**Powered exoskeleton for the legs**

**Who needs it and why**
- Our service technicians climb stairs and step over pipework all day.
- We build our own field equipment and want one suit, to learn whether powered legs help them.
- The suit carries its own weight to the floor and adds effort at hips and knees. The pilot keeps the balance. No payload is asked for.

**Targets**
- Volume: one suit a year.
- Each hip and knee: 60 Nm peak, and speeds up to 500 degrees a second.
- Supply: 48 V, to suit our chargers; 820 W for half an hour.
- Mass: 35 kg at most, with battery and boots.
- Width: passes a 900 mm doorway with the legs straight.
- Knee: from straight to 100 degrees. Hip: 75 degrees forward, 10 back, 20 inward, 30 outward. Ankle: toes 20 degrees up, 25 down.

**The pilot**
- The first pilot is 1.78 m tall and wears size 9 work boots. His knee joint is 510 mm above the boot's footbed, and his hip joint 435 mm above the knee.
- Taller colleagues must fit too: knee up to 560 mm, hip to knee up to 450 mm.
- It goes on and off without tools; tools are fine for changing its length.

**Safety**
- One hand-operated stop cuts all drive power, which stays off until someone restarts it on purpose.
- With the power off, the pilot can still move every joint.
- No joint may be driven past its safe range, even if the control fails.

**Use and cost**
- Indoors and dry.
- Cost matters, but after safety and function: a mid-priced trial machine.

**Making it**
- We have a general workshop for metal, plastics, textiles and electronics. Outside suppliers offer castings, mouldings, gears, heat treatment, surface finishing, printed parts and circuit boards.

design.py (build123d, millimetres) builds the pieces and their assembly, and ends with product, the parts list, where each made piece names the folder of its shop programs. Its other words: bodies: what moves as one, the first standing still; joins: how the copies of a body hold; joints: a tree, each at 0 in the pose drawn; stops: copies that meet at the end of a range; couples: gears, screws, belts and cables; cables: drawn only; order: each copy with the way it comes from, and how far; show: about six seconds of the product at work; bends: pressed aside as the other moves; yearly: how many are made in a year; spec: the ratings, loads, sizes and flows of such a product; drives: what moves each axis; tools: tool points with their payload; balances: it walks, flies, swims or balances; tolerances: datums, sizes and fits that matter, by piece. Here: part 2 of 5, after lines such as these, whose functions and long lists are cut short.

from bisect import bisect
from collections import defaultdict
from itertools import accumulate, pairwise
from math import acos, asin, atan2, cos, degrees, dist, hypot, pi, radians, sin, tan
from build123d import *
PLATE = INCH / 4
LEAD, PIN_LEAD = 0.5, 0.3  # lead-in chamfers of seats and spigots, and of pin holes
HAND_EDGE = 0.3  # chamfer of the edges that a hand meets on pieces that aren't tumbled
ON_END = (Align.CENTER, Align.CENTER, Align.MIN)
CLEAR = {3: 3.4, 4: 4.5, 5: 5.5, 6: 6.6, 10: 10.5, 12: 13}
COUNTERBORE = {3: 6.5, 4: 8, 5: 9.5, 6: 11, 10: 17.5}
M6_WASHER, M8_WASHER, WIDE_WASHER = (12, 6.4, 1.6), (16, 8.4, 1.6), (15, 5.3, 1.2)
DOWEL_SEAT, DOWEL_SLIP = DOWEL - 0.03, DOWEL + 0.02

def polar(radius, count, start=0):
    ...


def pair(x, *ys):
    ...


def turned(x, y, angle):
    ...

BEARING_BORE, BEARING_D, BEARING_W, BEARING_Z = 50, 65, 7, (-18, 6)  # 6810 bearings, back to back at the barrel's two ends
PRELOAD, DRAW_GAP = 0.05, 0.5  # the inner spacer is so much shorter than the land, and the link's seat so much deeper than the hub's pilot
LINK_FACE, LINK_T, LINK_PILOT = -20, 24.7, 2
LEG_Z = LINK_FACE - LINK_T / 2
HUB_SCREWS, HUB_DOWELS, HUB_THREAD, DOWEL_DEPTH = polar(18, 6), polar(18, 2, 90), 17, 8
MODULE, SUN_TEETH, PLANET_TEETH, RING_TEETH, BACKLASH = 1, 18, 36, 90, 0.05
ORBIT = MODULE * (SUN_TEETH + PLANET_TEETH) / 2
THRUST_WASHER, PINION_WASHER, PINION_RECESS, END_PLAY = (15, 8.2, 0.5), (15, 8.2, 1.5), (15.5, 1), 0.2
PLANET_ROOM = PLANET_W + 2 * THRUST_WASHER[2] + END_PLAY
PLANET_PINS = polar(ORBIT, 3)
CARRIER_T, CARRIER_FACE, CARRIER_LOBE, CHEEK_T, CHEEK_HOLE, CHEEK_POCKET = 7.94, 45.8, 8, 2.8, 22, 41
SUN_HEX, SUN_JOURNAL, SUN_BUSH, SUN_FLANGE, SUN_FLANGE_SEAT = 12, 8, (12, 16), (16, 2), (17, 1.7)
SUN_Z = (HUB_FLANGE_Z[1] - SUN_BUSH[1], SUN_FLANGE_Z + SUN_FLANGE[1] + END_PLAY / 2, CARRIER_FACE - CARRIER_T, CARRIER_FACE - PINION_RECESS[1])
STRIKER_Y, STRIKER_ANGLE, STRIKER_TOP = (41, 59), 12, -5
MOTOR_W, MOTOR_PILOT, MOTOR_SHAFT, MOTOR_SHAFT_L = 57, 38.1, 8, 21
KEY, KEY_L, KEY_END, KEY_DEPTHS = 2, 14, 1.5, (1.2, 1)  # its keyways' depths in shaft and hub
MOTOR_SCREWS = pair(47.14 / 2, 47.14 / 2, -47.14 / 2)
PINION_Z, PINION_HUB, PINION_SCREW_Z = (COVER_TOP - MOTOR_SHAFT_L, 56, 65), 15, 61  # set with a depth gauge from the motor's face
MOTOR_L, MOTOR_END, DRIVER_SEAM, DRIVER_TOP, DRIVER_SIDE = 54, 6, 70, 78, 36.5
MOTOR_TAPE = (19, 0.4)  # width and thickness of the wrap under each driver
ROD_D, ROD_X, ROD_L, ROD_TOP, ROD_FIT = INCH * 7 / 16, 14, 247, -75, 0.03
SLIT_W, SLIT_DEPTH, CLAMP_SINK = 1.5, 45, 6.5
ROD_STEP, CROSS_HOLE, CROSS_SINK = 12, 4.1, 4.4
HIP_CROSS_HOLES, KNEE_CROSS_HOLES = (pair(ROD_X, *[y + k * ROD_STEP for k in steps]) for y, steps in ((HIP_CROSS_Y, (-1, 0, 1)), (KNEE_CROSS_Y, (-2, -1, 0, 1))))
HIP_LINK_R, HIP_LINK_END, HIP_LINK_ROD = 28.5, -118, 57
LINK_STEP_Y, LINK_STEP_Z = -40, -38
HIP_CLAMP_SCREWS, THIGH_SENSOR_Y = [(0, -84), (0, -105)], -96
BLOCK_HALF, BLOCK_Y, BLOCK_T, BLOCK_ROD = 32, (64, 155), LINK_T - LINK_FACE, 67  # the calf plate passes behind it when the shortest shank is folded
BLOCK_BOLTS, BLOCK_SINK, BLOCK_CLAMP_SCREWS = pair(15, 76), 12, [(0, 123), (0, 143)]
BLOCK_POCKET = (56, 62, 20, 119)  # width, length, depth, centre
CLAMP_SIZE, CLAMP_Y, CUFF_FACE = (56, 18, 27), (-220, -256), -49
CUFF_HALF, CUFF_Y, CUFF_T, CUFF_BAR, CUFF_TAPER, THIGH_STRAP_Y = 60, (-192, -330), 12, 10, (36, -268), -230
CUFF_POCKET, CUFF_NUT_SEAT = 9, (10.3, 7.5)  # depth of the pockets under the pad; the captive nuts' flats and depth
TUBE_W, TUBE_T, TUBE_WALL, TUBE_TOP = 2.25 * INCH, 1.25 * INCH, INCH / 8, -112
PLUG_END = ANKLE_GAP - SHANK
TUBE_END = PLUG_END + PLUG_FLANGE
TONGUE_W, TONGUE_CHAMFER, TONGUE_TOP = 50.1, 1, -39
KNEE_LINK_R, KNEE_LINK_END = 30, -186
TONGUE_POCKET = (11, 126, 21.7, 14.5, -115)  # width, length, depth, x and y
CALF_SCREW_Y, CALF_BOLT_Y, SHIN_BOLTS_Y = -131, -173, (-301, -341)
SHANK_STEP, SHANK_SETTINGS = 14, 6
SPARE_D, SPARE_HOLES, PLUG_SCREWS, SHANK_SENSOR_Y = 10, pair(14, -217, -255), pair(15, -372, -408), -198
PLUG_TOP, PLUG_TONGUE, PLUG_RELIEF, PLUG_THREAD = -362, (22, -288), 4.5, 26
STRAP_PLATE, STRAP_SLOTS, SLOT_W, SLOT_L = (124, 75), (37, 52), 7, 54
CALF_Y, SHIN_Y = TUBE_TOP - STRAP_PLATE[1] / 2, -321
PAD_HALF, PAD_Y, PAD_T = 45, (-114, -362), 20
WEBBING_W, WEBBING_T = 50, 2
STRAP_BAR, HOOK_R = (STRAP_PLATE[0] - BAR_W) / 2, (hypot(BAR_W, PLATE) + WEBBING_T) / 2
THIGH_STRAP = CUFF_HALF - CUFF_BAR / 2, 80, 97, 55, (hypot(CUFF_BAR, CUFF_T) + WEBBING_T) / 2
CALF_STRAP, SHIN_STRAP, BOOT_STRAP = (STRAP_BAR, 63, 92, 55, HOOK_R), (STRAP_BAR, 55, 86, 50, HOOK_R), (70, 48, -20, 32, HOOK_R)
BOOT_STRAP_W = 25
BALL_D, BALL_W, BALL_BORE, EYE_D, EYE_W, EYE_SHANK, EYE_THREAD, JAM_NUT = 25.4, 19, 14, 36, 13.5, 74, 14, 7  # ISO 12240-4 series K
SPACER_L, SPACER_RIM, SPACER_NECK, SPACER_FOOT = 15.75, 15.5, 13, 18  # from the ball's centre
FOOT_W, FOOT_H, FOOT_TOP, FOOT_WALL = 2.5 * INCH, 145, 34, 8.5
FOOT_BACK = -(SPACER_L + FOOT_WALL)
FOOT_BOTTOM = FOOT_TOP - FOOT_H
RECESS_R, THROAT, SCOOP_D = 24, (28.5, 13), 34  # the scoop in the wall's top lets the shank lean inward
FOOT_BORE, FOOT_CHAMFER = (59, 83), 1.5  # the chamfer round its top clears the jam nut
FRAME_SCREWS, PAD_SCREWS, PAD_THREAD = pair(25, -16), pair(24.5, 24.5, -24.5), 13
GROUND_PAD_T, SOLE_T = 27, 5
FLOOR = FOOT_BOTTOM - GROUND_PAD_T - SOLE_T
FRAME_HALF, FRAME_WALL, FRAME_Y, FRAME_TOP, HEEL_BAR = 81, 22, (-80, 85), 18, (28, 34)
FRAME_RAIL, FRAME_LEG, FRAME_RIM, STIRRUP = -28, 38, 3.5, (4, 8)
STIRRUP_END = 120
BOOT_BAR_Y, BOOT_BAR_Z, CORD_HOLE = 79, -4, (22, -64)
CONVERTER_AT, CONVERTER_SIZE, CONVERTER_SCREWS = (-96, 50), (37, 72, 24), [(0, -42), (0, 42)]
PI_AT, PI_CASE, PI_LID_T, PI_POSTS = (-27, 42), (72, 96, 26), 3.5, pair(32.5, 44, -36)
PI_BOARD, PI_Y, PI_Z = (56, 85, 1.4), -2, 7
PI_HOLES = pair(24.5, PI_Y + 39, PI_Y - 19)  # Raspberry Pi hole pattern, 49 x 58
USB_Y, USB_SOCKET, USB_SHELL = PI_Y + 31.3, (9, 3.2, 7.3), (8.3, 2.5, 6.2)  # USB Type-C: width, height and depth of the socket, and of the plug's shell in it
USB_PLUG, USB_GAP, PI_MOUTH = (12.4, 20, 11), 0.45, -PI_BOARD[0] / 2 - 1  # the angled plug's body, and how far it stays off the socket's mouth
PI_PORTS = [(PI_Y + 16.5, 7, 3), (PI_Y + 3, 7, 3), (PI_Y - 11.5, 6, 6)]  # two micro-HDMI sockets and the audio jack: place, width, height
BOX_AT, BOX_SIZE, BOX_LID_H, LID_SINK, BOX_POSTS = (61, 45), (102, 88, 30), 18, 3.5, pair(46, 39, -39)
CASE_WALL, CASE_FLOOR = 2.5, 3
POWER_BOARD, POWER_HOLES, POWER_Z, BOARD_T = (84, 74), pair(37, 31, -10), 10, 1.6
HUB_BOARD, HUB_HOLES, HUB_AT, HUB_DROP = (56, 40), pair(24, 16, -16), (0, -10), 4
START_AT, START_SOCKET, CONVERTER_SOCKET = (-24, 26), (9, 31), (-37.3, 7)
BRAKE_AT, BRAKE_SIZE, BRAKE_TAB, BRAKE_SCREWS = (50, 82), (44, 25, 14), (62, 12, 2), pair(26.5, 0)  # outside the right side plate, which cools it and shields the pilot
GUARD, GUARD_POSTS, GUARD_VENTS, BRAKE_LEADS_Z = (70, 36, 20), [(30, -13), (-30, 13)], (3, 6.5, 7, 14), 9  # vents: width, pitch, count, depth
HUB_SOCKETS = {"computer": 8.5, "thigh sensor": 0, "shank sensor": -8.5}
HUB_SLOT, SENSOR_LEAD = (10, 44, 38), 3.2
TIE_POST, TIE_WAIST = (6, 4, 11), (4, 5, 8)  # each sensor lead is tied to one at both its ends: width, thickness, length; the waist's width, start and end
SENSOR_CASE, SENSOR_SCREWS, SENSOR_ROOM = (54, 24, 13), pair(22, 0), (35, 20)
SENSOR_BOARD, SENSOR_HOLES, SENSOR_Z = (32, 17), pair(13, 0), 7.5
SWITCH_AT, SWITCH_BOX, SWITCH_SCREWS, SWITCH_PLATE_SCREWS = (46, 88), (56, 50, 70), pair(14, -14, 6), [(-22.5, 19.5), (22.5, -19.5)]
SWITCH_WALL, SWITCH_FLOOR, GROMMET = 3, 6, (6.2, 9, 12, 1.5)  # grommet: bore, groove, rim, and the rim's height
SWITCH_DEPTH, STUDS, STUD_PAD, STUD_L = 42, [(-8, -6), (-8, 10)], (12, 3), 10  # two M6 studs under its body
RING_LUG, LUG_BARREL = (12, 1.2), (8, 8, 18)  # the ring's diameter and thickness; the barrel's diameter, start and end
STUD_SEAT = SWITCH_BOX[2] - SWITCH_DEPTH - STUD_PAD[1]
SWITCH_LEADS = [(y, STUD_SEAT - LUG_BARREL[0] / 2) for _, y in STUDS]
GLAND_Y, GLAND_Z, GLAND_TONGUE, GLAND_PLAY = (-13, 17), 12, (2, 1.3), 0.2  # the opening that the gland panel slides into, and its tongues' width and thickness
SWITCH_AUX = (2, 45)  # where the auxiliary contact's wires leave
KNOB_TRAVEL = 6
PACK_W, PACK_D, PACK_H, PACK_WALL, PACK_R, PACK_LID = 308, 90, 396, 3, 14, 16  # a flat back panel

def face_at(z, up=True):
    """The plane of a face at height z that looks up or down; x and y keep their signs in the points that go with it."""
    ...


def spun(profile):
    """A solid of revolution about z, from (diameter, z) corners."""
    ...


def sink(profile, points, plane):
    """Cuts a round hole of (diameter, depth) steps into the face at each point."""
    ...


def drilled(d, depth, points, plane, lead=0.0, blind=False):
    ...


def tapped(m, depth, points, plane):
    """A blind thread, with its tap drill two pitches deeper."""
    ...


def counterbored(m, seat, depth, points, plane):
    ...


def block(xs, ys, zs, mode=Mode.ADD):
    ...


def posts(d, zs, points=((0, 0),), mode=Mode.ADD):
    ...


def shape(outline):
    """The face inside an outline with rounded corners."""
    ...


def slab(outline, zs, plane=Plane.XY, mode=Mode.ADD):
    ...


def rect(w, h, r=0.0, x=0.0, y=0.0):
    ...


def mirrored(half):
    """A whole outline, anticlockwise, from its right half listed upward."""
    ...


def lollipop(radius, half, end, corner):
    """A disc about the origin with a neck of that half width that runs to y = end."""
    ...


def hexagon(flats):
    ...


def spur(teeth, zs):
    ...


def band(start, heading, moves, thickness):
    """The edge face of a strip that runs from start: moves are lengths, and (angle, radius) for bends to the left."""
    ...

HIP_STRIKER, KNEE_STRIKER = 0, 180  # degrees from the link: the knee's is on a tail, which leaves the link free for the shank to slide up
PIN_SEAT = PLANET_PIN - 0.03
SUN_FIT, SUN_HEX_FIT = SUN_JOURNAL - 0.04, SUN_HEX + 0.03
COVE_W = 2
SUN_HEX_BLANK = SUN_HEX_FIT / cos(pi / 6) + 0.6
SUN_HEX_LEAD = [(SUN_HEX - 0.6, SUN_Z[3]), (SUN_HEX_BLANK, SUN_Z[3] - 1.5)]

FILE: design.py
SUN_COVES = [(SUN_JOURNAL - 0.8, SUN_Z[1] - COVE_W / 2), (SUN_HEX - 0.4, SUN_Z[2] + COVE_W / 2)]  # floor and middle of the reliefs at the journal's and the hexagon's root


def make_sun_shaft():
    with BuildPart() as sun:
        spur(SUN_TEETH, SUN_Z[1:3])
        add(spun([(0, SUN_Z[0]), (SUN_FIT - 1, SUN_Z[0]), (SUN_FIT, SUN_Z[0] + LEAD), (SUN_FIT, SUN_Z[1]), (0, SUN_Z[1])]))
        slab(hexagon(SUN_HEX_FIT), SUN_Z[2:])
        add(spun([*SUN_HEX_LEAD, (SUN_HEX_BLANK, SUN_Z[3])]), mode=Mode.SUBTRACT)
        with BuildSketch(Plane.XZ) as relief, Locations(*[((floor + SUN_HEX) / 2, z) for floor, z in SUN_COVES]):
            SlotOverall(SUN_HEX, COVE_W)
        revolve(relief.sketch, axis=Axis.Z, mode=Mode.SUBTRACT)
    return sun.part


PINION_BORE, KEYWAY_TOP = MOTOR_SHAFT + 0.02, MOTOR_SHAFT / 2 + KEY_DEPTHS[1]
KEY_OUTLINE = rect(KEY, KEY_L, KEY / 2, y=KEY_END + KEY_L / 2 - MOTOR_SHAFT_L)
KEY_FLOOR = MOTOR_SHAFT / 2 - KEY_DEPTHS[0]


def make_motor_pinion():
    """The key carries the torque, with 50 MPa at the peak, and retaining compound fills the play of key and bore. The set screw only keeps its place on the shaft."""
    with BuildPart() as pinion:
        spur(SUN_TEETH, PINION_Z[:2])
        posts(PINION_HUB, PINION_Z[1:])
        drilled(PINION_BORE, PINION_Z[2] - PINION_Z[0], [(0, 0)], face_at(PINION_Z[2]), LEAD)
        block((0, KEYWAY_TOP), (-KEY / 2, KEY / 2), PINION_Z[::2], Mode.SUBTRACT)
        drilled(4, PINION_HUB / 2, [(0, PINION_SCREW_Z)], Plane.XZ.offset(PINION_HUB / 2))
    return pinion.part


CARRIER_OUTLINE = [(x, y, CARRIER_LOBE) for x, y in polar(ORBIT + 2 * CARRIER_LOBE, 3)]
CHEEK_TOP = PLANET_ROOM + CHEEK_T


def make_carrier():
    """It floats with its sun between the bush's flange and the washer in its recess, on which the pinion's plain end runs."""
    with BuildPart() as carrier:
        slab(CARRIER_OUTLINE, (0, CARRIER_T))
        drilled(PIN_SEAT, CARRIER_T, PLANET_PINS, face_at(CARRIER_T), PIN_LEAD)
        slab(hexagon(SUN_HEX), (0, CARRIER_T), mode=Mode.SUBTRACT)
        drilled(*PINION_RECESS, [(0, 0)], face_at(CARRIER_T))
    return carrier.part


def make_carrier_cheek():
    """Ties the pins' free ends. It is pressed on until its three legs stand on the carrier, which sets the planets' end play.
    Its pin holes are reamed together with those of its own carrier or output hub; the two stay a pair, and go together the way round that they were reamed."""
    with BuildPart() as cheek:
        slab(CARRIER_OUTLINE, (0, CHEEK_TOP))
        posts(CHEEK_POCKET, (0, PLANET_ROOM), PLANET_PINS, Mode.SUBTRACT)
        drilled(PIN_SEAT, CHEEK_T, PLANET_PINS, face_at(PLANET_ROOM, up=False), PIN_LEAD)
        drilled(CHEEK_HOLE, CHEEK_TOP, [(0, 0)], face_at(CHEEK_TOP))
    return cheek.part


# ================================================================ Servo motor with driver, bought as one unit
def make_motor_case():
    with BuildPart() as case:
        slab(rect(MOTOR_W, MOTOR_W, 3), (0, MOTOR_L))
        posts(14, (MOTOR_END, MOTOR_L - MOTOR_END), pair(25, 25, -25), Mode.SUBTRACT)
        posts(MOTOR_PILOT, (-1.6, 0))
        slab(rect(18, 32, 1, y=MOTOR_L / 2), (MOTOR_W / 2, MOTOR_W / 2 + 0.3), Plane.YZ)  # rating plate
        sink([(19, 0), (19, MOTOR_END), (50, MOTOR_END), (50, MOTOR_L - MOTOR_END), (19, MOTOR_L - MOTOR_END), (19, MOTOR_L), (10, MOTOR_L), (10, MOTOR_L + 1.6)], [(0, 0)], face_at(MOTOR_L))
        drilled(4, MOTOR_END, MOTOR_SCREWS, face_at(MOTOR_END))
    return case.part


def make_motor_stator():
    """Nine wound teeth"""
    with BuildPart() as stator:
        posts(50, (12, 42))
        posts(46, (7, 47))
        posts(31, (7, 47), mode=Mode.SUBTRACT)
        with Locations((0, 0, 27)), PolarLocations(18.5, 9):
            Box(7, 1.6, 40, mode=Mode.SUBTRACT)
    return stator.part


def make_motor_rotor():
    with BuildPart() as rotor:
        posts(MOTOR_SHAFT, (-MOTOR_SHAFT_L, MOTOR_L + 1))
        posts(30, (12, 42))
        posts(10, (MOTOR_END, MOTOR_L - MOTOR_END))
        slab(KEY_OUTLINE, (KEY_FLOOR, MOTOR_SHAFT), Plane.YZ, Mode.SUBTRACT)
    return rotor.part


def make_motor_key():
    with BuildPart() as key:
        slab(KEY_OUTLINE, (KEY_FLOOR, KEY_FLOOR + KEY), Plane.YZ)
    return key.part


def make_driver_board():
    """Power stage and controller, with the angle sensor over the rotor's magnet"""
    with BuildPart() as board:
        slab(rect(MOTOR_W - 4, DRIVER_SIDE + MOTOR_W / 2 - 4, 1, y=(DRIVER_SIDE - MOTOR_W / 2) / 2), (MOTOR_L + 6, MOTOR_L + 6 + BOARD_T))
        block((-2.5, 2.5), (-2.5, 2.5), (MOTOR_L + 4.8, MOTOR_L + 6))
        with Locations((0, -14, MOTOR_L + 6 + BOARD_T)), GridLocations(9, 9, 3, 2):
            Box(6, 6, 2, align=ON_END)
        posts(8, (MOTOR_L + 6 + BOARD_T, MOTOR_L + 16), pair(9, 22))
    return board.part


def make_driver_case():
    half, middle, length = MOTOR_W / 2, (DRIVER_SIDE - MOTOR_W / 2) / 2, DRIVER_SIDE + MOTOR_W / 2
    with BuildPart() as case:
        slab(rect(MOTOR_W, length, 2, y=middle), (MOTOR_L, DRIVER_TOP))
        slab(rect(MOTOR_W - 4, length - 4, 1, y=middle), (MOTOR_L, MOTOR_L + 10), mode=Mode.SUBTRACT)
        slab(rect(MOTOR_W - 22, length - 16, 1, y=middle), (MOTOR_L, DRIVER_TOP - 5), mode=Mode.SUBTRACT)
        block((-half + 4, half - 4), (half, DRIVER_SIDE), (12, MOTOR_L))
        with Locations((0, middle, DRIVER_TOP)), GridLocations(3.4, 0, 10, 1):
            Box(1.7, length, 5, mode=Mode.SUBTRACT)
        for x in (-half, half):
            slab(rect(16, 10, 3, x, middle + 4), (DRIVER_TOP - 11, DRIVER_TOP), mode=Mode.SUBTRACT)
        heads = pair(half - 4.5, 4.5 - half, DRIVER_SIDE - 9) + pair(half - 4.5, middle - 6)
        drilled(6, 3, heads, face_at(DRIVER_TOP))
        posts(4.6, (DRIVER_TOP - 3, DRIVER_TOP - 1), heads)
        seam = shape(rect(MOTOR_W + 2, length + 2, y=middle)) - shape(rect(MOTOR_W - 1, length - 1, 1.5, y=middle))
        extrude(Pos(0, 0, DRIVER_SEAM) * seam, amount=0.5, dir=(0, 0, 1), mode=Mode.SUBTRACT)
        panel = Plane(origin=(0, DRIVER_SIDE, 0), x_dir=(-1, 0, 0), z_dir=(0, 1, 0))
        drilled(2, 1.5, [(4 * k - 3, MOTOR_L + 10) for k in range(6)], panel)
        for x, z in pair(half - 4, MOTOR_L + 8) + pair(half - 7.5, 16):
            add(panel * Pos(x, z) * spun([(2, 0), (4.6, 0), (4.6, 0.8), (3.4, 1.5), (2, 1.5)]))
    return case.part


def make_motor_tape():
    wide, thick = MOTOR_TAPE
    half = MOTOR_W / 2
    with BuildPart() as wrap:
        for grow, mode in ((thick, Mode.ADD), (0, Mode.SUBTRACT)):
            side = [(half + 0.3 + grow, -half - grow, 3 + grow), (half + 0.3 + grow, half, 3 + grow), (half - 3.6 + grow, DRIVER_SIDE + grow, 0.5 + grow)]
            slab(mirrored(side), (MOTOR_L - wide, MOTOR_L), mode=mode)
    return wrap.part


def terminal_plug(poles, pitch, depth):
    """Keyed pluggable screw terminal: poles along x, wires enter from +z."""
    with BuildPart() as plug:
        block((-poles * pitch / 2 - 0.5, poles * pitch / 2 + 0.5), (-pitch, pitch), (0, depth))
        with Locations((0, 0, depth)), GridLocations(pitch, 0, poles, 1):
            Box(pitch - 1, pitch, 4, mode=Mode.SUBTRACT)
    return plug.part


# ================================================================ Links
LINK_BACK = LINK_FACE - LINK_T
ROD_HOLE = ROD_D + ROD_FIT
HIP_LINK_OUTLINE = mirrored([(HIP_LINK_R, HIP_LINK_END, 1), (HIP_LINK_R, HIP_LINK_R, HIP_LINK_R)])
STRIKER_CORNERS = [(y * tan(radians(STRIKER_ANGLE)), y, 1) for y in STRIKER_Y]
HIP_STRIKER_OUTLINE, KNEE_STRIKER_OUTLINE = ([(*turned(x, y, angle + 180), r) for x, y, r in mirrored(STRIKER_CORNERS)] for angle in (HIP_STRIKER, KNEE_STRIKER))
TAIL_END, TAIL_TAPER = STRIKER_Y[1] + 1, 15
TAIL_SIDE = [(KNEE_LINK_R, KNEE_LINK_R * tan(radians(TAIL_TAPER / 2)), KNEE_LINK_R), (KNEE_LINK_R / cos(radians(TAIL_TAPER)) - TAIL_END * tan(radians(TAIL_TAPER)), TAIL_END, 2)]
KNEE_LINK_OUTLINE = mirrored([(TONGUE_W / 2 - 3, KNEE_LINK_END), (TONGUE_W / 2, KNEE_LINK_END + 3), (TONGUE_W / 2, -33, 30), (KNEE_LINK_R, -12, 30), *TAIL_SIDE])
LINK_SINK, LINK_SEAT = 6.5, LINK_PILOT + DRAW_GAP
BOLT_ROW, SCREW_ROW = ([(0, y + k * SHANK_STEP) for k in range(SHANK_SETTINGS)] for y in (CALF_BOLT_Y, CALF_SCREW_Y))
KNEE_LINK_HOLES = {CLEAR[10]: BOLT_ROW, CLEAR[6]: [hole for hole in SCREW_ROW if hole not in BOLT_ROW]}
SENSOR_THREAD, THIGH_SENSOR_THREADS = 6, [(x, THIGH_SENSOR_Y + y) for x, y in SENSOR_SCREWS]
TONGUE_POCKETS = [rect(*TONGUE_POCKET[:2], 5, x, y) for x, y in pair(*TONGUE_POCKET[3:])]


def link_head(striker):
    """What both output links have: the seat for the hub, its screws and dowels, and the striker."""
    block((-40, 40), (LINK_STEP_Y, TAIL_END), (LINK_BACK, LINK_STEP_Z), Mode.SUBTRACT)
    slab(striker, (LINK_FACE, STRIKER_TOP))
    face, thick = face_at(LINK_FACE), LINK_FACE - LINK_STEP_Z
    drilled(BEARING_BORE, LINK_SEAT, [(0, 0)], face, PIN_LEAD)
    counterbored(6, LINK_SINK, thick, HUB_SCREWS, face_at(LINK_STEP_Z, up=False))
    drilled(DOWEL_SLIP, thick, HUB_DOWELS, face)


def chamfer_tongue(start, end):
    """Its four long edges between these two places, clear of the tube's inside corners."""
    for way in (-1, 1):
        for z, inward in ((LINK_FACE, -1), (LINK_BACK, 1)):
            x = way * TONGUE_W / 2
            slab([(x, z), (x - way * TONGUE_CHAMFER, z), (x, z + inward * TONGUE_CHAMFER)], (-end, -start), Plane.XZ, Mode.SUBTRACT)
            sink([(4 * TONGUE_CHAMFER, 0), (0, 2 * TONGUE_CHAMFER)], [(x + way * TONGUE_CHAMFER, end)], face_at(z, up=inward < 0))  # where the cutter runs out


def rod_clamp(end, way, depth, half):
    """Two reamed holes for the rods in the end face at y = end, and the slit through them."""
    drilled(ROD_HOLE, depth, pair(ROD_X, -way * LEG_Z), Plane(origin=(0, end, 0), x_dir=(1, 0, 0), z_dir=(0, way, 0)), LEAD, blind=True)
    block((-half, half), (end, end - way * SLIT_DEPTH), (LEG_Z - SLIT_W / 2, LEG_Z + SLIT_W / 2), Mode.SUBTRACT)


def make_hip_link():
    with BuildPart() as link:
        slab(HIP_LINK_OUTLINE, (LINK_BACK, LINK_FACE))
        link_head(HIP_STRIKER_OUTLINE)
        rod_clamp(HIP_LINK_END, -1, HIP_LINK_ROD, HIP_LINK_R)
        counterbored(6, CLAMP_SINK, LINK_T / 2, HIP_CLAMP_SCREWS, face_at(LINK_BACK, up=False))
        drilled(6, LINK_T / 2, HIP_CLAMP_SCREWS, face_at(LINK_FACE))
        counterbored(4, CROSS_SINK, LINK_T / 2, HIP_CROSS_HOLES, face_at(LINK_BACK, up=False))
        drilled(4, LINK_T / 2, HIP_CROSS_HOLES, face_at(LINK_FACE))
        tapped(3, SENSOR_THREAD, THIGH_SENSOR_THREADS, face_at(LINK_FACE))
    return link.part


def make_knee_link():
    with BuildPart() as link:
        slab(KNEE_LINK_OUTLINE, (LINK_BACK, LINK_FACE))
        link_head(KNEE_STRIKER_OUTLINE)
        chamfer_tongue(KNEE_LINK_END, TONGUE_TOP)
        for pocket in TONGUE_POCKETS:
            slab(pocket, (LINK_BACK, LINK_BACK + TONGUE_POCKET[2]), mode=Mode.SUBTRACT)
        for d, points in KNEE_LINK_HOLES.items():
            drilled(d, LINK_T, points, face_at(LINK_FACE))
    return link.part


def make_thigh_rod():
    with BuildPart() as rod:
        posts(ROD_D, (0, ROD_L))
        chamfer(rod.edges().filter_by(GeomType.CIRCLE), LEAD)
        drilled(CROSS_HOLE, ROD_D, [(0, ROD_STEP), (0, ROD_L - ROD_STEP)], Plane.XZ.offset(ROD_D / 2))
    return rod.part


BLOCK_OUTLINE = rect(2 * BLOCK_HALF, BLOCK_Y[1] - BLOCK_Y[0], 1, y=sum(BLOCK_Y) / 2)
BLOCK_CLAMP_SINK, BLOCK_CROSS_SINK = (depth + BLOCK_T + LINK_BACK for depth in (CLAMP_SINK, CROSS_SINK))


def make_knee_block():
    w, length, depth, y = BLOCK_POCKET
    with BuildPart() as part:
        slab(BLOCK_OUTLINE, (-BLOCK_T, 0))
        slab(rect(w, length, 8, y=y), (-depth, 0), mode=Mode.SUBTRACT)
        rod_clamp(BLOCK_Y[1], 1, BLOCK_ROD, BLOCK_HALF)
        inner = face_at(-BLOCK_T, up=False)
        counterbored(10, BLOCK_SINK, BLOCK_T, BLOCK_BOLTS, inner)
        counterbored(6, BLOCK_CLAMP_SINK, BLOCK_T + LEG_Z, BLOCK_CLAMP_SCREWS, inner)
        drilled(6, -LEG_Z, BLOCK_CLAMP_SCREWS, face_at(0))
        counterbored(4, BLOCK_CROSS_SINK, BLOCK_T + LEG_Z, KNEE_CROSS_HOLES, inner)
        drilled(4, -LEG_Z, KNEE_CROSS_HOLES, face_at(0))
    return part.part


CLAMP_INSERT = (6, 7)  # hole and length of the heat-set insert for the side screw


def make_thigh_clamp():
    """Slides on both rods; the side screw locks it on one."""
    w, h, thick = CLAMP_SIZE
    with BuildPart() as clamp:
        slab(rect(w, h, 2), (CUFF_FACE, CUFF_FACE + thick))
        drilled(ROD_D + 0.4, h, pair(ROD_X, LEG_Z), Plane.XZ.offset(h / 2))
        drilled(CLEAR[6], thick, [(0, 0)], face_at(CUFF_FACE + thick))
        sink([(CLAMP_INSERT[0], 0), CLAMP_INSERT, (CLEAR[5], CLAMP_INSERT[1]), (CLEAR[5], w / 2 - ROD_X)], [(0, LEG_Z)], Plane.YZ.offset(w / 2))
    return clamp.part


CUFF_OUTLINE = mirrored([(CUFF_TAPER[0], CUFF_Y[1], 8), (CUFF_HALF, CUFF_TAPER[1], 10), (CUFF_HALF, CUFF_Y[0], 8)])
CUFF_SLOTS = (CUFF_HALF - CUFF_BAR - SLOT_W / 2, 33)
CUFF_POCKETS = [[(10, -263, 3), (26, -263, 3), (26, -199, 3), (10, -199, 3)], [(2, -322, 3), (27, -322, 3), (37, -270, 3), (2, -270, 3)]]
THIGH_PAD_OUTLINE = mirrored([(CUFF_TAPER[0] - 4, CUFF_Y[1] + 2, 8), (42, CUFF_TAPER[1], 10), (42, CUFF_Y[0] - 2, 8)])


def make_thigh_cuff():
    """The strap's bars see 8 MPa at the peak torque. Nuts and screw ends lie below the face that carries the pad."""
    with BuildPart() as cuff:
        slab(CUFF_OUTLINE, (0, CUFF_T))
        for x, y in pair(CUFF_SLOTS[0], THIGH_STRAP_Y) + pair(CUFF_SLOTS[1], THIGH_STRAP_Y):
            slab(rect(SLOT_W, SLOT_L, 2, x, y), (0, CUFF_T), mode=Mode.SUBTRACT)
        for way in (-1, 1):
            for pocket in CUFF_POCKETS:
                slab([(way * x, y, r) for x, y, r in pocket], (0, CUFF_POCKET), mode=Mode.SUBTRACT)
        for y in CLAMP_Y:
            slab(hexagon(CUFF_NUT_SEAT[0]), (0, CUFF_NUT_SEAT[1]), Plane(origin=(0, y, 0)), Mode.SUBTRACT)
        drilled(CLEAR[6], CUFF_T, [(0, y) for y in CLAMP_Y], face_at(CUFF_T))
    return cuff.part


def make_thigh_pad():
    with BuildPart() as pad:
        slab(THIGH_PAD_OUTLINE, (0, PAD_T))
    return pad.part


SHANK_BOLTS = [(0, y) for y in (CALF_BOLT_Y, *SHIN_BOLTS_Y)]
TUBE_THROUGH = {CLEAR[10]: SHANK_BOLTS, CLEAR[6]: [(0, CALF_SCREW_Y)], SPARE_D: SPARE_HOLES, CLEAR[4]: PLUG_SCREWS}
TUBE_THREADS = [(x, SHANK_SENSOR_Y + y) for x, y in SENSOR_SCREWS]
TUBE_FACE, TUBE_BACK = LEG_Z + TUBE_T / 2, LEG_Z - TUBE_T / 2


def make_shank_tube():
    with BuildPart() as tube:
        block((-TUBE_W / 2, TUBE_W / 2), (TUBE_END, TUBE_TOP), (TUBE_BACK, TUBE_FACE))
        block((TUBE_WALL - TUBE_W / 2, TUBE_W / 2 - TUBE_WALL), (TUBE_END, TUBE_TOP), (TUBE_BACK + TUBE_WALL, TUBE_FACE - TUBE_WALL), Mode.SUBTRACT)
        chamfer(tube.faces().filter_by(Axis.Y).edges(), HAND_EDGE)
        for d, points in TUBE_THROUGH.items():
            drilled(d, TUBE_T, points, face_at(TUBE_FACE))
        for face in (face_at(TUBE_FACE), face_at(TUBE_BACK, up=False)):
            drilled(SPARE_D, TUBE_WALL, SPARE_HOLES, face, HAND_EDGE)
        drilled(3, TUBE_WALL, TUBE_THREADS, face_at(TUBE_FACE))
    return tube.part


def strap_slots(y):
    return [rect(SLOT_W, SLOT_L, 3, x, y) for offset in STRAP_SLOTS for x in (-offset, offset)]


def strap_plate(y, holes):
    """Tapped for the shank's bolts, so that no nut stands on the leg's side. Its short threads take 20 Nm on an M10 and 8 Nm on the M6."""
    with BuildPart() as plate:
        slab(rect(*STRAP_PLATE, 4, y=y), (0, PLATE))
        for slot in strap_slots(y):
            slab(slot, (0, PLATE), mode=Mode.SUBTRACT)
        for d, hole_y in holes:
            drilled(d, PLATE, [(0, hole_y)], face_at(PLATE))
    return plate.part


def make_calf_plate():
    return strap_plate(CALF_Y, [(6, CALF_SCREW_Y), (10, CALF_BOLT_Y)])


def make_shin_plate():
    return strap_plate(SHIN_Y, [(10, y) for y in SHIN_BOLTS_Y])


SHANK_PAD_OUTLINE = rect(2 * PAD_HALF, PAD_Y[0] - PAD_Y[1], 10, y=sum(PAD_Y) / 2)


def make_shank_pad():
    with BuildPart() as pad:
        slab(SHANK_PAD_OUTLINE, (0, PAD_T))
    return pad.part

def strap_path(bar, radius, depth, tail, hook_r):
    """A strap round the limb whose ends pass round two bars at x = -bar and bar and fold back on it."""
    span = hypot(bar, depth)
    run = (span**2 - (radius + hook_r) ** 2) ** 0.5
    heading = degrees(atan2(depth, bar) + asin((radius + hook_r) / span))
    closing = degrees(atan2(hook_r, tail) + asin((hook_r - WEBBING_T - 0.2) / hypot(tail, hook_r)))
    hook = (-180 - closing, hook_r)
    start_heading = -heading + 180 + closing
    start = Vector(-bar, 0) + Vector(*turned(-tail, hook_r, start_heading))
    return (start.X, start.Y), start_heading, [tail, hook, run, (2 * heading, radius), run, hook, tail]


def strap(sizes, width):
    with BuildPart() as webbing:
        extrude(Pos(0, 0, -width / 2) * band(*strap_path(*sizes), WEBBING_T), amount=width, dir=(0, 0, 1))
    return webbing.part


def make_thigh_strap():
    return strap(THIGH_STRAP, WEBBING_W)


def make_calf_strap():
    return strap(CALF_STRAP, WEBBING_W)


def make_shin_strap():
    return strap(SHIN_STRAP, WEBBING_W)


def make_boot_strap():
    return strap(BOOT_STRAP, BOOT_STRAP_W)


# ================================================================ Ankle and foot
PLUG_NECK, PLUG_NECK_END = TONGUE_W / 2 - PLUG_RELIEF + 0.5, TUBE_END + 7.5
PLUG_OUTLINE = mirrored([
    (TUBE_W / 2, PLUG_END), (TUBE_W / 2, TUBE_END), (PLUG_NECK, TUBE_END, PLUG_RELIEF), (PLUG_NECK, PLUG_NECK_END, PLUG_RELIEF), (TONGUE_W / 2, TUBE_END + 12),
    (TONGUE_W / 2, PLUG_TOP, 4), (PLUG_TONGUE[0] / 2, PLUG_TOP, 10), (PLUG_TONGUE[0] / 2, PLUG_TONGUE[1], 8)])
PLUG_SCREW_THREAD, PLUG_WINDOW = 10, rect(19, 26, 6, y=-376)


def make_ankle_plug():
    """Takes the rod end; its tongue keeps the shin bolts from crushing the tube."""
    with BuildPart() as plug:
        slab(PLUG_OUTLINE, (TUBE_BACK, TUBE_FACE))
        for zs in ((TUBE_BACK, LINK_BACK), (LINK_FACE, TUBE_FACE)):
            block((-TUBE_W, TUBE_W), (TUBE_END, PLUG_TONGUE[1]), zs, Mode.SUBTRACT)
        chamfer_tongue(PLUG_NECK_END, PLUG_TOP)
        slab(PLUG_WINDOW, (LINK_BACK, LINK_FACE), mode=Mode.SUBTRACT)
        drilled(CLEAR[10], LINK_T, SHANK_BOLTS[1:], face_at(LINK_FACE))
        tapped(4, PLUG_SCREW_THREAD, PLUG_SCREWS, face_at(LINK_FACE))
        tapped(EYE_THREAD, PLUG_THREAD, [(0, LEG_Z)], Plane.XZ.offset(-PLUG_END))
    return plug.part


def make_rod_end():
    with BuildPart() as eye:
        posts(EYE_D, (-EYE_W / 2, EYE_W / 2))
        with Locations(Rot(-90, 0, 0)):
            Cylinder(EYE_W / 2 - 0.1, EYE_D / 2 + 4, align=ON_END)
            with Locations((0, 0, EYE_D / 2 + 4)):
                Cylinder(EYE_THREAD / 2, EYE_SHANK - EYE_D / 2 - 4, align=ON_END)
        Sphere(BALL_D / 2 + 0.03, mode=Mode.SUBTRACT)
    return eye.part


def make_rod_end_ball():
    with BuildPart() as ball:
        Sphere(BALL_D / 2)
        Box(BALL_D, BALL_D, BALL_W, mode=Mode.INTERSECT)
        Cylinder(BALL_BORE / 2, BALL_W, mode=Mode.SUBTRACT)
    return ball.part


SPACER_BORE, SPACER_STEP, SPACER_SHOULDER, NECK_R = 10.1, BALL_BORE - 0.04, BALL_W / 2 + 0.05, 1
SPACER_SPIGOT = [(SPACER_STEP - 0.6, 0), (SPACER_STEP, 0.3), (SPACER_STEP, SPACER_SHOULDER), (SPACER_RIM, SPACER_SHOULDER)]
SPACER_CAP = [(d, (BALL_D**2 - d**2) ** 0.5 / 2) for d in (SPACER_RIM, SPACER_NECK)]
SPACER_FLARE = [(SPACER_NECK, SPACER_L - 3), (SPACER_FOOT, SPACER_L - 1), (SPACER_FOOT, SPACER_L)]


def make_ankle_spacer():
    """Its cap carries the ball's sphere on to a neck, so that the eye swivels further. The two spigots meet inside the ball and bear the bolt's 22 kN (45 Nm): 420 MPa at the neck, 130 on the foot block.
    The bolt is of class 10.9, and its full-height class 10 nut is proof to 60 kN."""
    with BuildPart() as spacer:
        with BuildSketch(Plane.XZ) as section:
            with BuildLine():
                rim, neck = [(d / 2, z) for d, z in SPACER_CAP]
                Polyline(neck, *[(d / 2, z) for d, z in (*SPACER_FLARE, (SPACER_BORE, SPACER_L), (SPACER_BORE, 0), *SPACER_SPIGOT)], rim)
                RadiusArc(rim, neck, -BALL_D / 2)
            make_face()
            fillet([corner for corner in section.vertices() if abs(corner.X - SPACER_NECK / 2) < 0.01], NECK_R)
        revolve(axis=Axis.Z)
    return spacer.part


FOOT_FACE = FOOT_BACK + FOOT_W
FOOT_MIDDLE = FOOT_BACK + FOOT_W / 2
THROAT_X = (RECESS_R**2 - THROAT[1] ** 2) ** 0.5
RECESS_OUTLINE = [*lollipop(RECESS_R, THROAT_X, FOOT_TOP, 0)[:3], (THROAT[0], FOOT_TOP)]
FRAME_THREAD, FRAME_SINK = 17, 8.6


def make_foot_block():
    with BuildPart() as foot:
        block((-FOOT_W / 2, FOOT_W / 2), (FOOT_BOTTOM, FOOT_TOP), (FOOT_BACK, FOOT_FACE))
        chamfer(foot.faces().sort_by(Axis.Y)[-1].edges(), FOOT_CHAMFER)
        slab(mirrored(RECESS_OUTLINE), (FOOT_BACK + FOOT_WALL, FOOT_FACE), mode=Mode.SUBTRACT)
        back, under = face_at(FOOT_BACK, up=False), Plane.XZ.offset(-FOOT_BOTTOM)
        drilled(CLEAR[10], FOOT_WALL, [(0, 0)], back)
        drilled(SCOOP_D, FOOT_WALL, [(0, FOOT_TOP)], back)
        tapped(6, FRAME_THREAD, FRAME_SCREWS, back)
        drilled(*FOOT_BORE, [(0, FOOT_MIDDLE)], under, LEAD)
        tapped(5, PAD_THREAD, [(x, FOOT_MIDDLE + y) for x, y in PAD_SCREWS], under)
    return foot.part


PAD_SEAT, KEY_HOLE = 14, 6


def make_ground_pad():
    with BuildPart() as pad:
        slab(rect(FOOT_W, FOOT_W, 1), (0, GROUND_PAD_T))
        add(spun([(0, GROUND_PAD_T), (FOOT_BORE[0] - 0.5, GROUND_PAD_T), (FOOT_BORE[0] - 0.5, GROUND_PAD_T + 3), (FOOT_BORE[0] - 2.5, GROUND_PAD_T + 4), (0, GROUND_PAD_T + 4)]))
        drilled(FOOT_BORE[0] - 10, GROUND_PAD_T - 4, [(0, 0)], face_at(GROUND_PAD_T + 4))
        counterbored(5, GROUND_PAD_T - PAD_SEAT, GROUND_PAD_T, PAD_SCREWS, face_at(0, up=False))
    return pad.part


def make_pad_sole():
    with BuildPart() as sole:
        slab(rect(FOOT_W, FOOT_W, 1), (0, SOLE_T))
        drilled(KEY_HOLE, SOLE_T, PAD_SCREWS, face_at(SOLE_T))
    return sole.part


def make_boot_frame():
    """A bar behind the heel, two cheeks and a stirrup under the boot's arch; either cheek fits a foot block."""
    inner, low, (rear, front) = FRAME_HALF - FRAME_WALL, FLOOR + STIRRUP[0], FRAME_Y
    bar_low, bar_front, rim = FRAME_TOP - HEEL_BAR[1], rear + HEEL_BAR[0], FRAME_RIM
    strap_z = BOOT_BAR_Z - BOOT_STRAP_W / 2 - 1, BOOT_BAR_Z + BOOT_STRAP_W / 2 + 1
    cheek = [(rear, bar_low, 2), (bar_front, bar_low), (-34, FRAME_RAIL, 10), (FRAME_LEG, FRAME_RAIL, 26), (FRAME_LEG, low, 3), (front, low, 3), (front, FRAME_TOP, 3), (rear, FRAME_TOP, 2)]
    # Pockets on the boot's side and under the heel bar
    pockets = [((FRAME_LEG + rim, front - rim), (low + STIRRUP[1] + rim, strap_z[0] - rim)), ((34, BOOT_BAR_Y - 10 - rim), (strap_z[0], FRAME_TOP - rim)), ((-34, 34), (-6, FRAME_TOP - rim)), ((-16, 16), (FRAME_RAIL + rim, -6))]
    with BuildPart() as frame:
        for xs in ((-FRAME_HALF, -inner), (inner, FRAME_HALF)):
            slab(cheek, xs, Plane.YZ)
        block((-inner, inner), (FRAME_LEG, STIRRUP_END), (low, low + STIRRUP[1]))
        slab([(-inner, rear), (inner, rear), (inner, bar_front + 16), (inner - 16, bar_front), (16 - inner, bar_front), (-inner, bar_front + 16)], (bar_low, FRAME_TOP))
        block((rim - FRAME_HALF, FRAME_HALF - rim), (rear + rim, bar_front - rim), (bar_low, FRAME_TOP - rim), Mode.SUBTRACT)
        for way in (-1, 1):
            for ys, zs in pockets:
                block((way * inner, way * (FRAME_HALF - rim)), ys, zs, Mode.SUBTRACT)
            block((way * (inner + rim), way * (FRAME_HALF - rim)), (bar_front - rim, -34 - rim), (FRAME_RAIL, FRAME_TOP - rim), Mode.SUBTRACT)
            inside = Plane(origin=(way * inner, 0, 0), x_dir=(0, -way, 0), z_dir=(-way, 0, 0))
            drilled(24, FRAME_WALL, [(0, 0)], inside)
            drilled(CLEAR[6], FRAME_WALL, FRAME_SCREWS, inside)
            drilled(M6_WASHER[0] + 1, FRAME_SINK, FRAME_SCREWS, inside)
            block((way * inner, way * FRAME_HALF), (BOOT_BAR_Y - 10, front), strap_z, Mode.SUBTRACT)
        posts(2 * HOOK_R - WEBBING_T, strap_z, pair(BOOT_STRAP[0], BOOT_BAR_Y))
        drilled(10, HEEL_BAR[1], pair(*CORD_HOLE), face_at(FRAME_TOP))
    return frame.part


# Boot sections: height, heel, toe, half width at the heel and at the widest place; the tread's underside and the laces are left off
BOOT_SOLE = [(0, -46, 238, 41, 52), (12, -50, 245, 44, 55), (26, -50, 245, 44, 55), (38, -48, 241, 43, 53)]
BOOT_UPPER = [(38, -47, 239, 42, 52), (54, -48, 234, 42, 51), (70, -47, 210, 41, 48), (88, -45, 160, 40, 44), (110, -42, 122, 39, 41), (138, -39, 98, 39, 41), (168, -43, 94, 42, 44)]
MIDSOLE_TOP, OUTSOLE_TOP, HEEL_PLATE = 28, 8, [(27, 0), (27, 8), (17, 23, 3)]
SIDE_LUGS, SIDE_LUG = (-14, 18, 156, 188, 220), [(13, OUTSOLE_TOP), (7, 18), (-5, 18), (-13, OUTSOLE_TOP)]
HEEL_COUNTER, COUNTER_END = [(50, 38), (50, 88), (36, 86, 12), (22, 70, 14), (0, 80, 20)], 34


def last(rows, wall=0.0):
    sections = []
    for z, heel, toe, narrow, wide in rows:
        heel, toe, narrow, wide = heel + wall, toe - wall, narrow - wall, wide - wall
        along = lambda f: heel + f * (toe - heel)
        side = [(0.72 * narrow, heel + 0.3 * narrow), (narrow, heel + narrow), ((narrow + wide) / 2, along(0.48)), (wide, along(0.68)), (0.7 * wide, along(0.93))]
        points = [(0, heel), *side, (0, toe), *[(-x, y) for x, y in side[::-1]]]
        sections.append(Wire([Edge.make_spline([Vector(x, y, z) for x, y in points], periodic=True, parameters=list(range(len(points) + 1)))]))
    return Solid.make_loft(sections)


def overlay(rows, proud, outline, span, plane):
    """A layer that stands proud of the last, inside an outline."""
    add(last(rows, -proud) & Solid.extrude(plane.offset(span[0]) * shape(outline), plane.z_dir * (span[1] - span[0])))


def make_boot_sole():
    heel, toe, across = -60, 260, (-70, 70)
    lugs = [(y + dy, z) for y in SIDE_LUGS[::-1] for dy, z in SIDE_LUG]
    with BuildPart() as sole:
        add(last(BOOT_SOLE))
        overlay(BOOT_SOLE, 0.6, [(heel, 0), (toe, 0), (toe, MIDSOLE_TOP), (heel, MIDSOLE_TOP)], across, Plane.YZ)
        overlay(BOOT_SOLE, 1.4, [(heel, 0), (toe, 0), (toe, OUTSOLE_TOP), *lugs, (heel, OUTSOLE_TOP)], across, Plane.YZ)
        overlay(BOOT_SOLE, 2, mirrored(HEEL_PLATE), (30, -heel), Plane.XZ)
        slab([(FRAME_LEG - 2, -1), (STIRRUP_END + 16, -1), (STIRRUP_END + 2, sum(STIRRUP)), (FRAME_LEG - 2, sum(STIRRUP))], across, Plane.YZ, Mode.SUBTRACT)
    return sole.part


def make_boot_upper():
    with BuildPart() as upper:
        add(last(BOOT_UPPER))
        overlay(BOOT_UPPER, 1, mirrored(HEEL_COUNTER), (-COUNTER_END, 60), Plane.XZ)
        inside = [(BOOT_UPPER[0][0] + 4, *BOOT_UPPER[0][1:]), (54, -48, 224, 42, 51), (70, -47, 190, 41, 48), (88, -45, 146, 40, 44), *BOOT_UPPER[4:-1], (BOOT_UPPER[-1][0] + 2, *BOOT_UPPER[-1][1:])]
        add(last(inside, 5), mode=Mode.SUBTRACT)
    return upper.part


# ================================================================ Electronics
def tray(size, post_points, post_d, floor=CASE_FLOOR):
    """An open case with a hollow post at each of the given points."""
    w, h, depth = size
    slab(rect(w, h, 4), (0, depth))
    slab(rect(w - 2 * CASE_WALL, h - 2 * CASE_WALL, 2), (floor, depth), mode=Mode.SUBTRACT)
    posts(post_d, (0, depth), post_points)
    drilled(CLEAR[3], depth, post_points, face_at(depth))


def bosses(points, zs, screw):
    posts(2.4 * screw, zs, points)
    drilled(0.8 * screw, zs[1] - 1, points, face_at(zs[1]))


def tie_post(root):
    """Stands along z from its root, with its lead along its face toward -y."""
    (wide, thick, length), (waist, start, end) = TIE_POST, TIE_WAIST
    slab(mirrored([(wide / 2, -2), (wide / 2, start), (waist / 2, start), (waist / 2, end), (wide / 2, end), (wide / 2, length, 1)]), (-thick, 0), Plane(root * Plane.XZ.location))


USB_NOTCH = USB_Y - USB_PLUG[0] / 2 - 0.8, USB_Y + USB_PLUG[0] / 2 + 0.8


def make_computer_case():
    w, h, depth = PI_CASE
    with BuildPart() as case:
        tray(PI_CASE, PI_POSTS, 6.6)
        bosses(PI_HOLES, (CASE_FLOOR, PI_Z), 2.2)
        block((-PI_BOARD[0] / 2, PI_BOARD[0] / 2), (-h / 2, CASE_WALL - h / 2), (PI_Z, depth), Mode.SUBTRACT)
        block((-w / 2, CASE_WALL - w / 2), USB_NOTCH, (PI_Z - 1, depth), Mode.SUBTRACT)
        for y, wide, high in PI_PORTS:
            slab(rect(wide + 4, high + 4, 1.5, y, PI_Z + PI_BOARD[2] + high / 2), (-w / 2, CASE_WALL - w / 2), Plane.YZ, Mode.SUBTRACT)
    return case.part


def make_computer_lid():
    w, h, _ = PI_CASE
    with BuildPart() as lid:
        slab(rect(w, h, 4), (0, PI_LID_T))
        drilled(CLEAR[3], PI_LID_T, PI_POSTS, face_at(PI_LID_T))
        block((-w / 2, PI_MOUTH), USB_NOTCH, (0, PI_LID_T), Mode.SUBTRACT)
        slab(rect(9, 30, 2, 23.5, PI_Y + 22), (0, PI_LID_T), mode=Mode.SUBTRACT)
        slab(rect(40, 26, 2, 7, -h / 2 + 10), (0, PI_LID_T), mode=Mode.SUBTRACT)
        for y in range(0, 36, 7):
            slab(rect(26, 3, 1.4, -6, y), (0, PI_LID_T), mode=Mode.SUBTRACT)
    return lid.part


def make_computer_board():
    w, h, thick = PI_BOARD
    with BuildPart() as board:
        slab(rect(w, h, 3, y=PI_Y), (0, thick))
        drilled(2.7, thick, PI_HOLES, face_at(thick))
        block((22, 27), (PI_Y - 15.5, PI_Y + 35.5), (thick, thick + 8.5))
        block((-3, 12), (PI_Y + 6, PI_Y + 21), (thick, thick + 2.4))
        block((-3, 12), (PI_Y - 8, PI_Y + 2), (thick, thick + 1))
        for y, wide, high in [(USB_Y, *USB_SOCKET[:2]), *PI_PORTS]:
            block((PI_MOUTH, PI_MOUTH + USB_SOCKET[2]), (y - wide / 2, y + wide / 2), (thick, thick + high))
        for y, wide, high in PI_PORTS:
            slab(rect(wide - 1, high - 1, 0.45 * (high - 1), y, thick + high / 2), (PI_MOUTH, PI_MOUTH + 5), Plane.YZ, Mode.SUBTRACT)
        slab(rect(*USB_SHELL[:2], 1.2, USB_Y, thick + USB_SOCKET[1] / 2), (PI_MOUTH, PI_MOUTH + USB_SHELL[2]), Plane.YZ, Mode.SUBTRACT)
    return board.part


USB_LEAD = -USB_GAP - USB_PLUG[2] / 2, 0, USB_PLUG[1] - USB_SOCKET[1]


def make_usb_plug():
    """Angled away from the board, about the middle of the socket's mouth. It has 10 mm in which to be drawn out before it meets the converter"""
    wide, high, deep = USB_PLUG
    with BuildPart() as plug:
        slab(rect(wide, high, 3, y=USB_LEAD[2] - high / 2), (-USB_GAP - deep, -USB_GAP), Plane.YZ)
        slab(rect(*USB_SHELL[:2], 1.2), (-USB_GAP, USB_SHELL[2]), Plane.YZ)
    return plug.part


def make_computer_ports():
    end = PI_Y - PI_BOARD[1] / 2 - 2.5
    with BuildPart() as ports:
        block((-26, 26), (end + 3, end + 17), (0, 1))
        for x, w, high in ((-19, 14, 16), (-1, 14, 16), (17.7, 16, 13.5)):
            block((x - w / 2, x + w / 2), (end, end + 17.5), (0, high))
            block((x - w / 2 + 1, x + w / 2 - 1), (end, end + 9), (2, high - 2), Mode.SUBTRACT)
    return ports.part


def make_converter():
    w, h, depth = CONVERTER_SIZE
    with BuildPart() as converter:
        slab(rect(w, h + 22, 4), (0, 2))
        slab(rect(w, h, 3), (2, depth))
        seam = shape(rect(w + 2, h + 2)) - shape(rect(w - 1, h - 1, 2.5))
        extrude(Pos(0, 0, depth - 4) * seam, amount=0.5, dir=(0, 0, 1), mode=Mode.SUBTRACT)
        drilled(CLEAR[4], 2, CONVERTER_SCREWS, face_at(2))
    return converter.part


def make_brake_resistor():
    """Its own two leads and its thermostat's leave the rear end"""
    with BuildPart() as resistor:
        slab(rect(*BRAKE_TAB[:2], 2), (0, BRAKE_TAB[2]))
        slab(rect(*BRAKE_SIZE[:2], 1), (0, BRAKE_SIZE[2]))
        drilled(CLEAR[4], BRAKE_TAB[2], BRAKE_SCREWS, face_at(BRAKE_TAB[2]))
    return resistor.part


def make_brake_guard():
    """A vented cage that keeps the pilot's arm off the resistor, 3 mm clear of its body; z runs from its crown to the plate"""
    (w, h, depth), (vent, pitch, count, reach) = GUARD, GUARD_VENTS
    with BuildPart() as guard:
        tray(GUARD, [(-x, y) for x, y in GUARD_POSTS], 7, CASE_WALL)
        with GridLocations(pitch, 0, count, 1):
            Box(vent, h, reach, align=ON_END, mode=Mode.SUBTRACT)
        block((w / 2 - CASE_WALL, w / 2), (-7, 7), (depth - BRAKE_LEADS_Z - 3, depth), Mode.SUBTRACT)
    return guard.part


def make_power_case():
    _, h, _ = BOX_SIZE
    with BuildPart() as case:
        tray(BOX_SIZE, BOX_POSTS, 8)
        bosses(POWER_HOLES, (CASE_FLOOR, POWER_Z), 2.9)
        block((-39, 39), (-h / 2, CASE_WALL - h / 2), (POWER_Z, POWER_Z + 12), Mode.SUBTRACT)
    return case.part


HUB_POST_X = HUB_SLOT[2] + HUB_SLOT[0] / 2
HUB_POSTS = [Pos(-side * HUB_POST_X, HUB_AT[1] + y) * Rot(0, 0, side * 90) * Rot(0, 180, 0) for side in (-1, 1) for name, y in HUB_SOCKETS.items() if side < 0 or name != "computer"]


def make_hub_lid():
    """The power case's deep lid, which houses the sensor hub and the start button; z runs inward from its face."""
    w, h, _ = BOX_SIZE
    with BuildPart() as lid:
        tray((w, h, BOX_LID_H), BOX_POSTS, 8, CASE_WALL)
        drilled(COUNTERBORE[3] - 0.5, LID_SINK, BOX_POSTS, face_at(0, up=False))
        bosses([(HUB_AT[0] + x, HUB_AT[1] + y) for x, y in HUB_HOLES], (CASE_WALL, CASE_WALL + HUB_DROP), 2.2)
        drilled(7.2, CASE_WALL, [START_AT], face_at(CASE_WALL))
        for x, y in pair(HUB_SLOT[2], HUB_AT[1]):
            slab(rect(*HUB_SLOT[:2], 4, x, y), (0, CASE_WALL), mode=Mode.SUBTRACT)
        for root in HUB_POSTS:
            tie_post(root)
    return lid.part


def circuit_board(size, holes, hole):
    with BuildPart() as board:
        slab(rect(*size), (0, BOARD_T))
        drilled(hole, BOARD_T, holes, face_at(BOARD_T))
    return board.part


def make_power_board():
    return circuit_board(POWER_BOARD, POWER_HOLES, 3.2)


def make_hub_board():
    return circuit_board(HUB_BOARD, HUB_HOLES, 2.7)


def make_sensor_board():
    return circuit_board(SENSOR_BOARD, SENSOR_HOLES, 2.7)


SENSOR_BOARD_Z = SENSOR_CASE[2] - SENSOR_Z + 1
SOCKET_AXIS = 1.5  # of a sensor lead's socket, above its board
SENSOR_POST = Pos(0, -SENSOR_CASE[1] / 2, SENSOR_BOARD_Z + BOARD_T + SOCKET_AXIS - SENSOR_LEAD / 2) * Rot(90, 0, 0) * Rot(0, 0, 180)


def make_sensor_case():
    """A cap that carries the inertial board; z runs from its crown to the link."""
    w, h, depth = SENSOR_CASE
    with BuildPart() as case:
        slab(rect(w, h, 7), (0, depth))
        slab(rect(*SENSOR_ROOM, 1), (2, depth), mode=Mode.SUBTRACT)
        bosses(SENSOR_HOLES, (2, SENSOR_BOARD_Z), 2.2)
        counterbored(3, depth - 7, depth, SENSOR_SCREWS, face_at(0, up=False))
        block((-4.5, 4.5), (-h / 2, -SENSOR_ROOM[1] / 2), (depth - 7, depth), Mode.SUBTRACT)
        tie_post(SENSOR_POST)
    return case.part


def make_sensor_band():
    top, half = TUBE_FACE + SENSOR_CASE[2], 10
    with BuildPart() as wrap:
        for grow, mode in ((1, Mode.ADD), (0, Mode.SUBTRACT)):
            slab(mirrored([(TUBE_W / 2 + grow, TUBE_BACK - grow, grow), (TUBE_W / 2 + grow, TUBE_FACE), (SENSOR_CASE[0] / 2 + grow, top + grow, grow)]), (-half, half), Plane.XZ, mode)
    return wrap.part


def make_switch_box():
    """The switch is wired on the bench, with its leads through the gland panel, and the two are lowered in together."""
    (w, h, depth), (reach, thick), (low, high) = SWITCH_BOX, GLAND_TONGUE, GLAND_Y
    inner = w / 2 - SWITCH_WALL
    with BuildPart() as box:
        slab(rect(w, h, 4), (0, depth))
        slab(rect(w - 2 * SWITCH_WALL, h - 2 * SWITCH_WALL, 2), (SWITCH_FLOOR, depth), mode=Mode.SUBTRACT)
        posts(9, (SWITCH_FLOOR, depth), SWITCH_PLATE_SCREWS)
        block((inner - 2, inner), (SWITCH_WALL - h / 2, h / 2 - SWITCH_WALL), (SWITCH_FLOOR, depth))
        block((inner - 2, w / 2), GLAND_Y, (GLAND_Z, depth), Mode.SUBTRACT)
        block((inner - GLAND_PLAY, inner + thick + GLAND_PLAY), (low - reach, high + reach), (GLAND_Z, depth), Mode.SUBTRACT)
        drilled(2.3, 10, SWITCH_PLATE_SCREWS, face_at(depth))
        drilled(CLEAR[5], SWITCH_FLOOR, SWITCH_SCREWS, face_at(SWITCH_FLOOR))
    return box.part


def make_gland_panel():
    """Carries the three grommets. Its tongues run in the box's grooves, and the switch's plate keeps it down"""
    (w, _, depth), (reach, thick), (low, high) = SWITCH_BOX, GLAND_TONGUE, (GLAND_Y[0] + GLAND_PLAY, GLAND_Y[1] - GLAND_PLAY)
    inner = w / 2 - SWITCH_WALL
    with BuildPart() as panel:
        block((inner, w / 2), (low, high), (GLAND_Z, depth))
        block((inner, inner + thick), (low - reach, high + reach), (GLAND_Z, depth))
        drilled(GROMMET[1], SWITCH_WALL, [*SWITCH_LEADS, SWITCH_AUX], Plane.YZ.offset(w / 2))
    return panel.part


def make_grommet():
    bore, groove, rim, high = GROMMET
    with BuildPart() as grommet:
        posts(rim, (-SWITCH_WALL - high, high))
        add(spun([(groove, 0), (rim, 0), (rim, -SWITCH_WALL), (groove, -SWITCH_WALL)]), mode=Mode.SUBTRACT)
        posts(bore, (-SWITCH_WALL - high, high), mode=Mode.SUBTRACT)
    return grommet.part


def make_stop_switch():
    seat, middle = STUD_SEAT - SWITCH_BOX[2], sum(y for _, y in STUDS) / 2
    with BuildPart() as switch:
        slab(rect(SWITCH_BOX[0] - 3, SWITCH_BOX[1] - 3, 3), (0, 2))
        block((-16, 12), (-14, 18), (-SWITCH_DEPTH, 0))
        posts(22, (2, 10))
        posts(STUD_PAD[0], (seat, -SWITCH_DEPTH), STUDS)
        posts(6, (seat - STUD_L, seat), STUDS)
        block((-16, 12), (middle - 1, middle + 1), (seat - STUD_L, -SWITCH_DEPTH))  # the barrier between the lugs
        block((3, 12), (-14, 18), (seat - LUG_BARREL[0], -SWITCH_DEPTH))  # its forks keep them from turning
        for _, y in STUDS:
            slab(rect(LUG_BARREL[0] + 0.2, 2 * LUG_BARREL[0], 0, y, seat - LUG_BARREL[0]), (3, 12), Plane.YZ, Mode.SUBTRACT)
        block((12, 18), (SWITCH_AUX[0] - 9, SWITCH_AUX[0] + 9), (SWITCH_AUX[1] - SWITCH_BOX[2] - 5, SWITCH_AUX[1] - SWITCH_BOX[2] + 5))
        drilled(10.2, 40, [(0, 0)], face_at(10))
        drilled(3.2, 2, SWITCH_PLATE_SCREWS, face_at(2))
    return switch.part


def make_ring_lug():
    """Its ring lies under z = 0, and its barrel points along x"""
    (ring, thick), (barrel, start, end) = RING_LUG, LUG_BARREL
    with BuildPart() as lug:
        posts(ring, (-thick, 0))
        block((0, start + 1), (-barrel / 2 + 1, barrel / 2 - 1), (-thick, 0))
        with Locations(Plane.YZ.offset(start) * Pos(0, -barrel / 2)):
            Cylinder(barrel / 2, end - start, align=ON_END)
        drilled(barrel - 2, end - start - 2, [(0, -barrel / 2)], Plane.YZ.offset(end))
        drilled(M6_WASHER[1], thick, [(0, 0)], face_at(0))
    return lug.part


def make_stop_knob():
    with BuildPart() as knob:
        with BuildSketch(Plane.XZ):
            with BuildLine():
                Polyline((0, 50), (0, KNOB_TRAVEL - 30), (5, KNOB_TRAVEL - 30), (5, 10 + KNOB_TRAVEL), (13.5, 10 + KNOB_TRAVEL), (13.5, 32), (26, 36), (26, 42))
                ThreePointArc((26, 42), (24.5, 45.5), (21, 47))
                ThreePointArc((21, 47), (10.5, 49.3), (0, 50))
            make_face()
        revolve(axis=Axis.Z)
    return knob.part


def make_start_button():
    with BuildPart() as button:
        add(spun([(0, -14), (9.5, -14), (9.5, -CASE_WALL), (7, -CASE_WALL), (7, 3), (4, 3), (4, 8), (0, 8)]))
        for x in (-2, 2):
            block((x - 1, x + 1), (-0.3, 0.3), (-19, -14))
    return button.part


def make_button_nut():
    with BuildPart() as part:
        slab(hexagon(10), (0, 1.8))
        posts(7, (0, 1.8), mode=Mode.SUBTRACT)
    return part.part


def make_connector():
    """One of the two genderless two-pole plugs, which mate at z = 0."""
    with BuildPart() as plug:
        slab(rect(37, 16, 1), (0, 41))
        chamfer(plug.faces().sort_by(Axis.Z)[0].edges(), 0.6)
        with Locations((0, 0, 28)), GridLocations(36, 0, 2, 1), Locations(*[(0, 0, z) for z in (-8, -3, 2, 7)]):
            Box(3, 16, 2, mode=Mode.SUBTRACT)
        for y in (-8, 8):
            block((-3, 3), (y - 1.5, y + 1.5), (16, 39), Mode.SUBTRACT)
        drilled(10, 20, pair(8, 0), face_at(41))
    return plug.part


def make_bus_adapter():
    with BuildPart() as adapter:
        slab(rect(22, 13, 2), (0, 44))
        block((-6, 6), (-3, 3), (44, 56))
    return adapter.part


# ================================================================ Pack and harness
def pack_outline(inset):
    return rect(PACK_W - 2 * inset, PACK_H - 2 * inset, PACK_R - inset, y=PACK_H / 2)
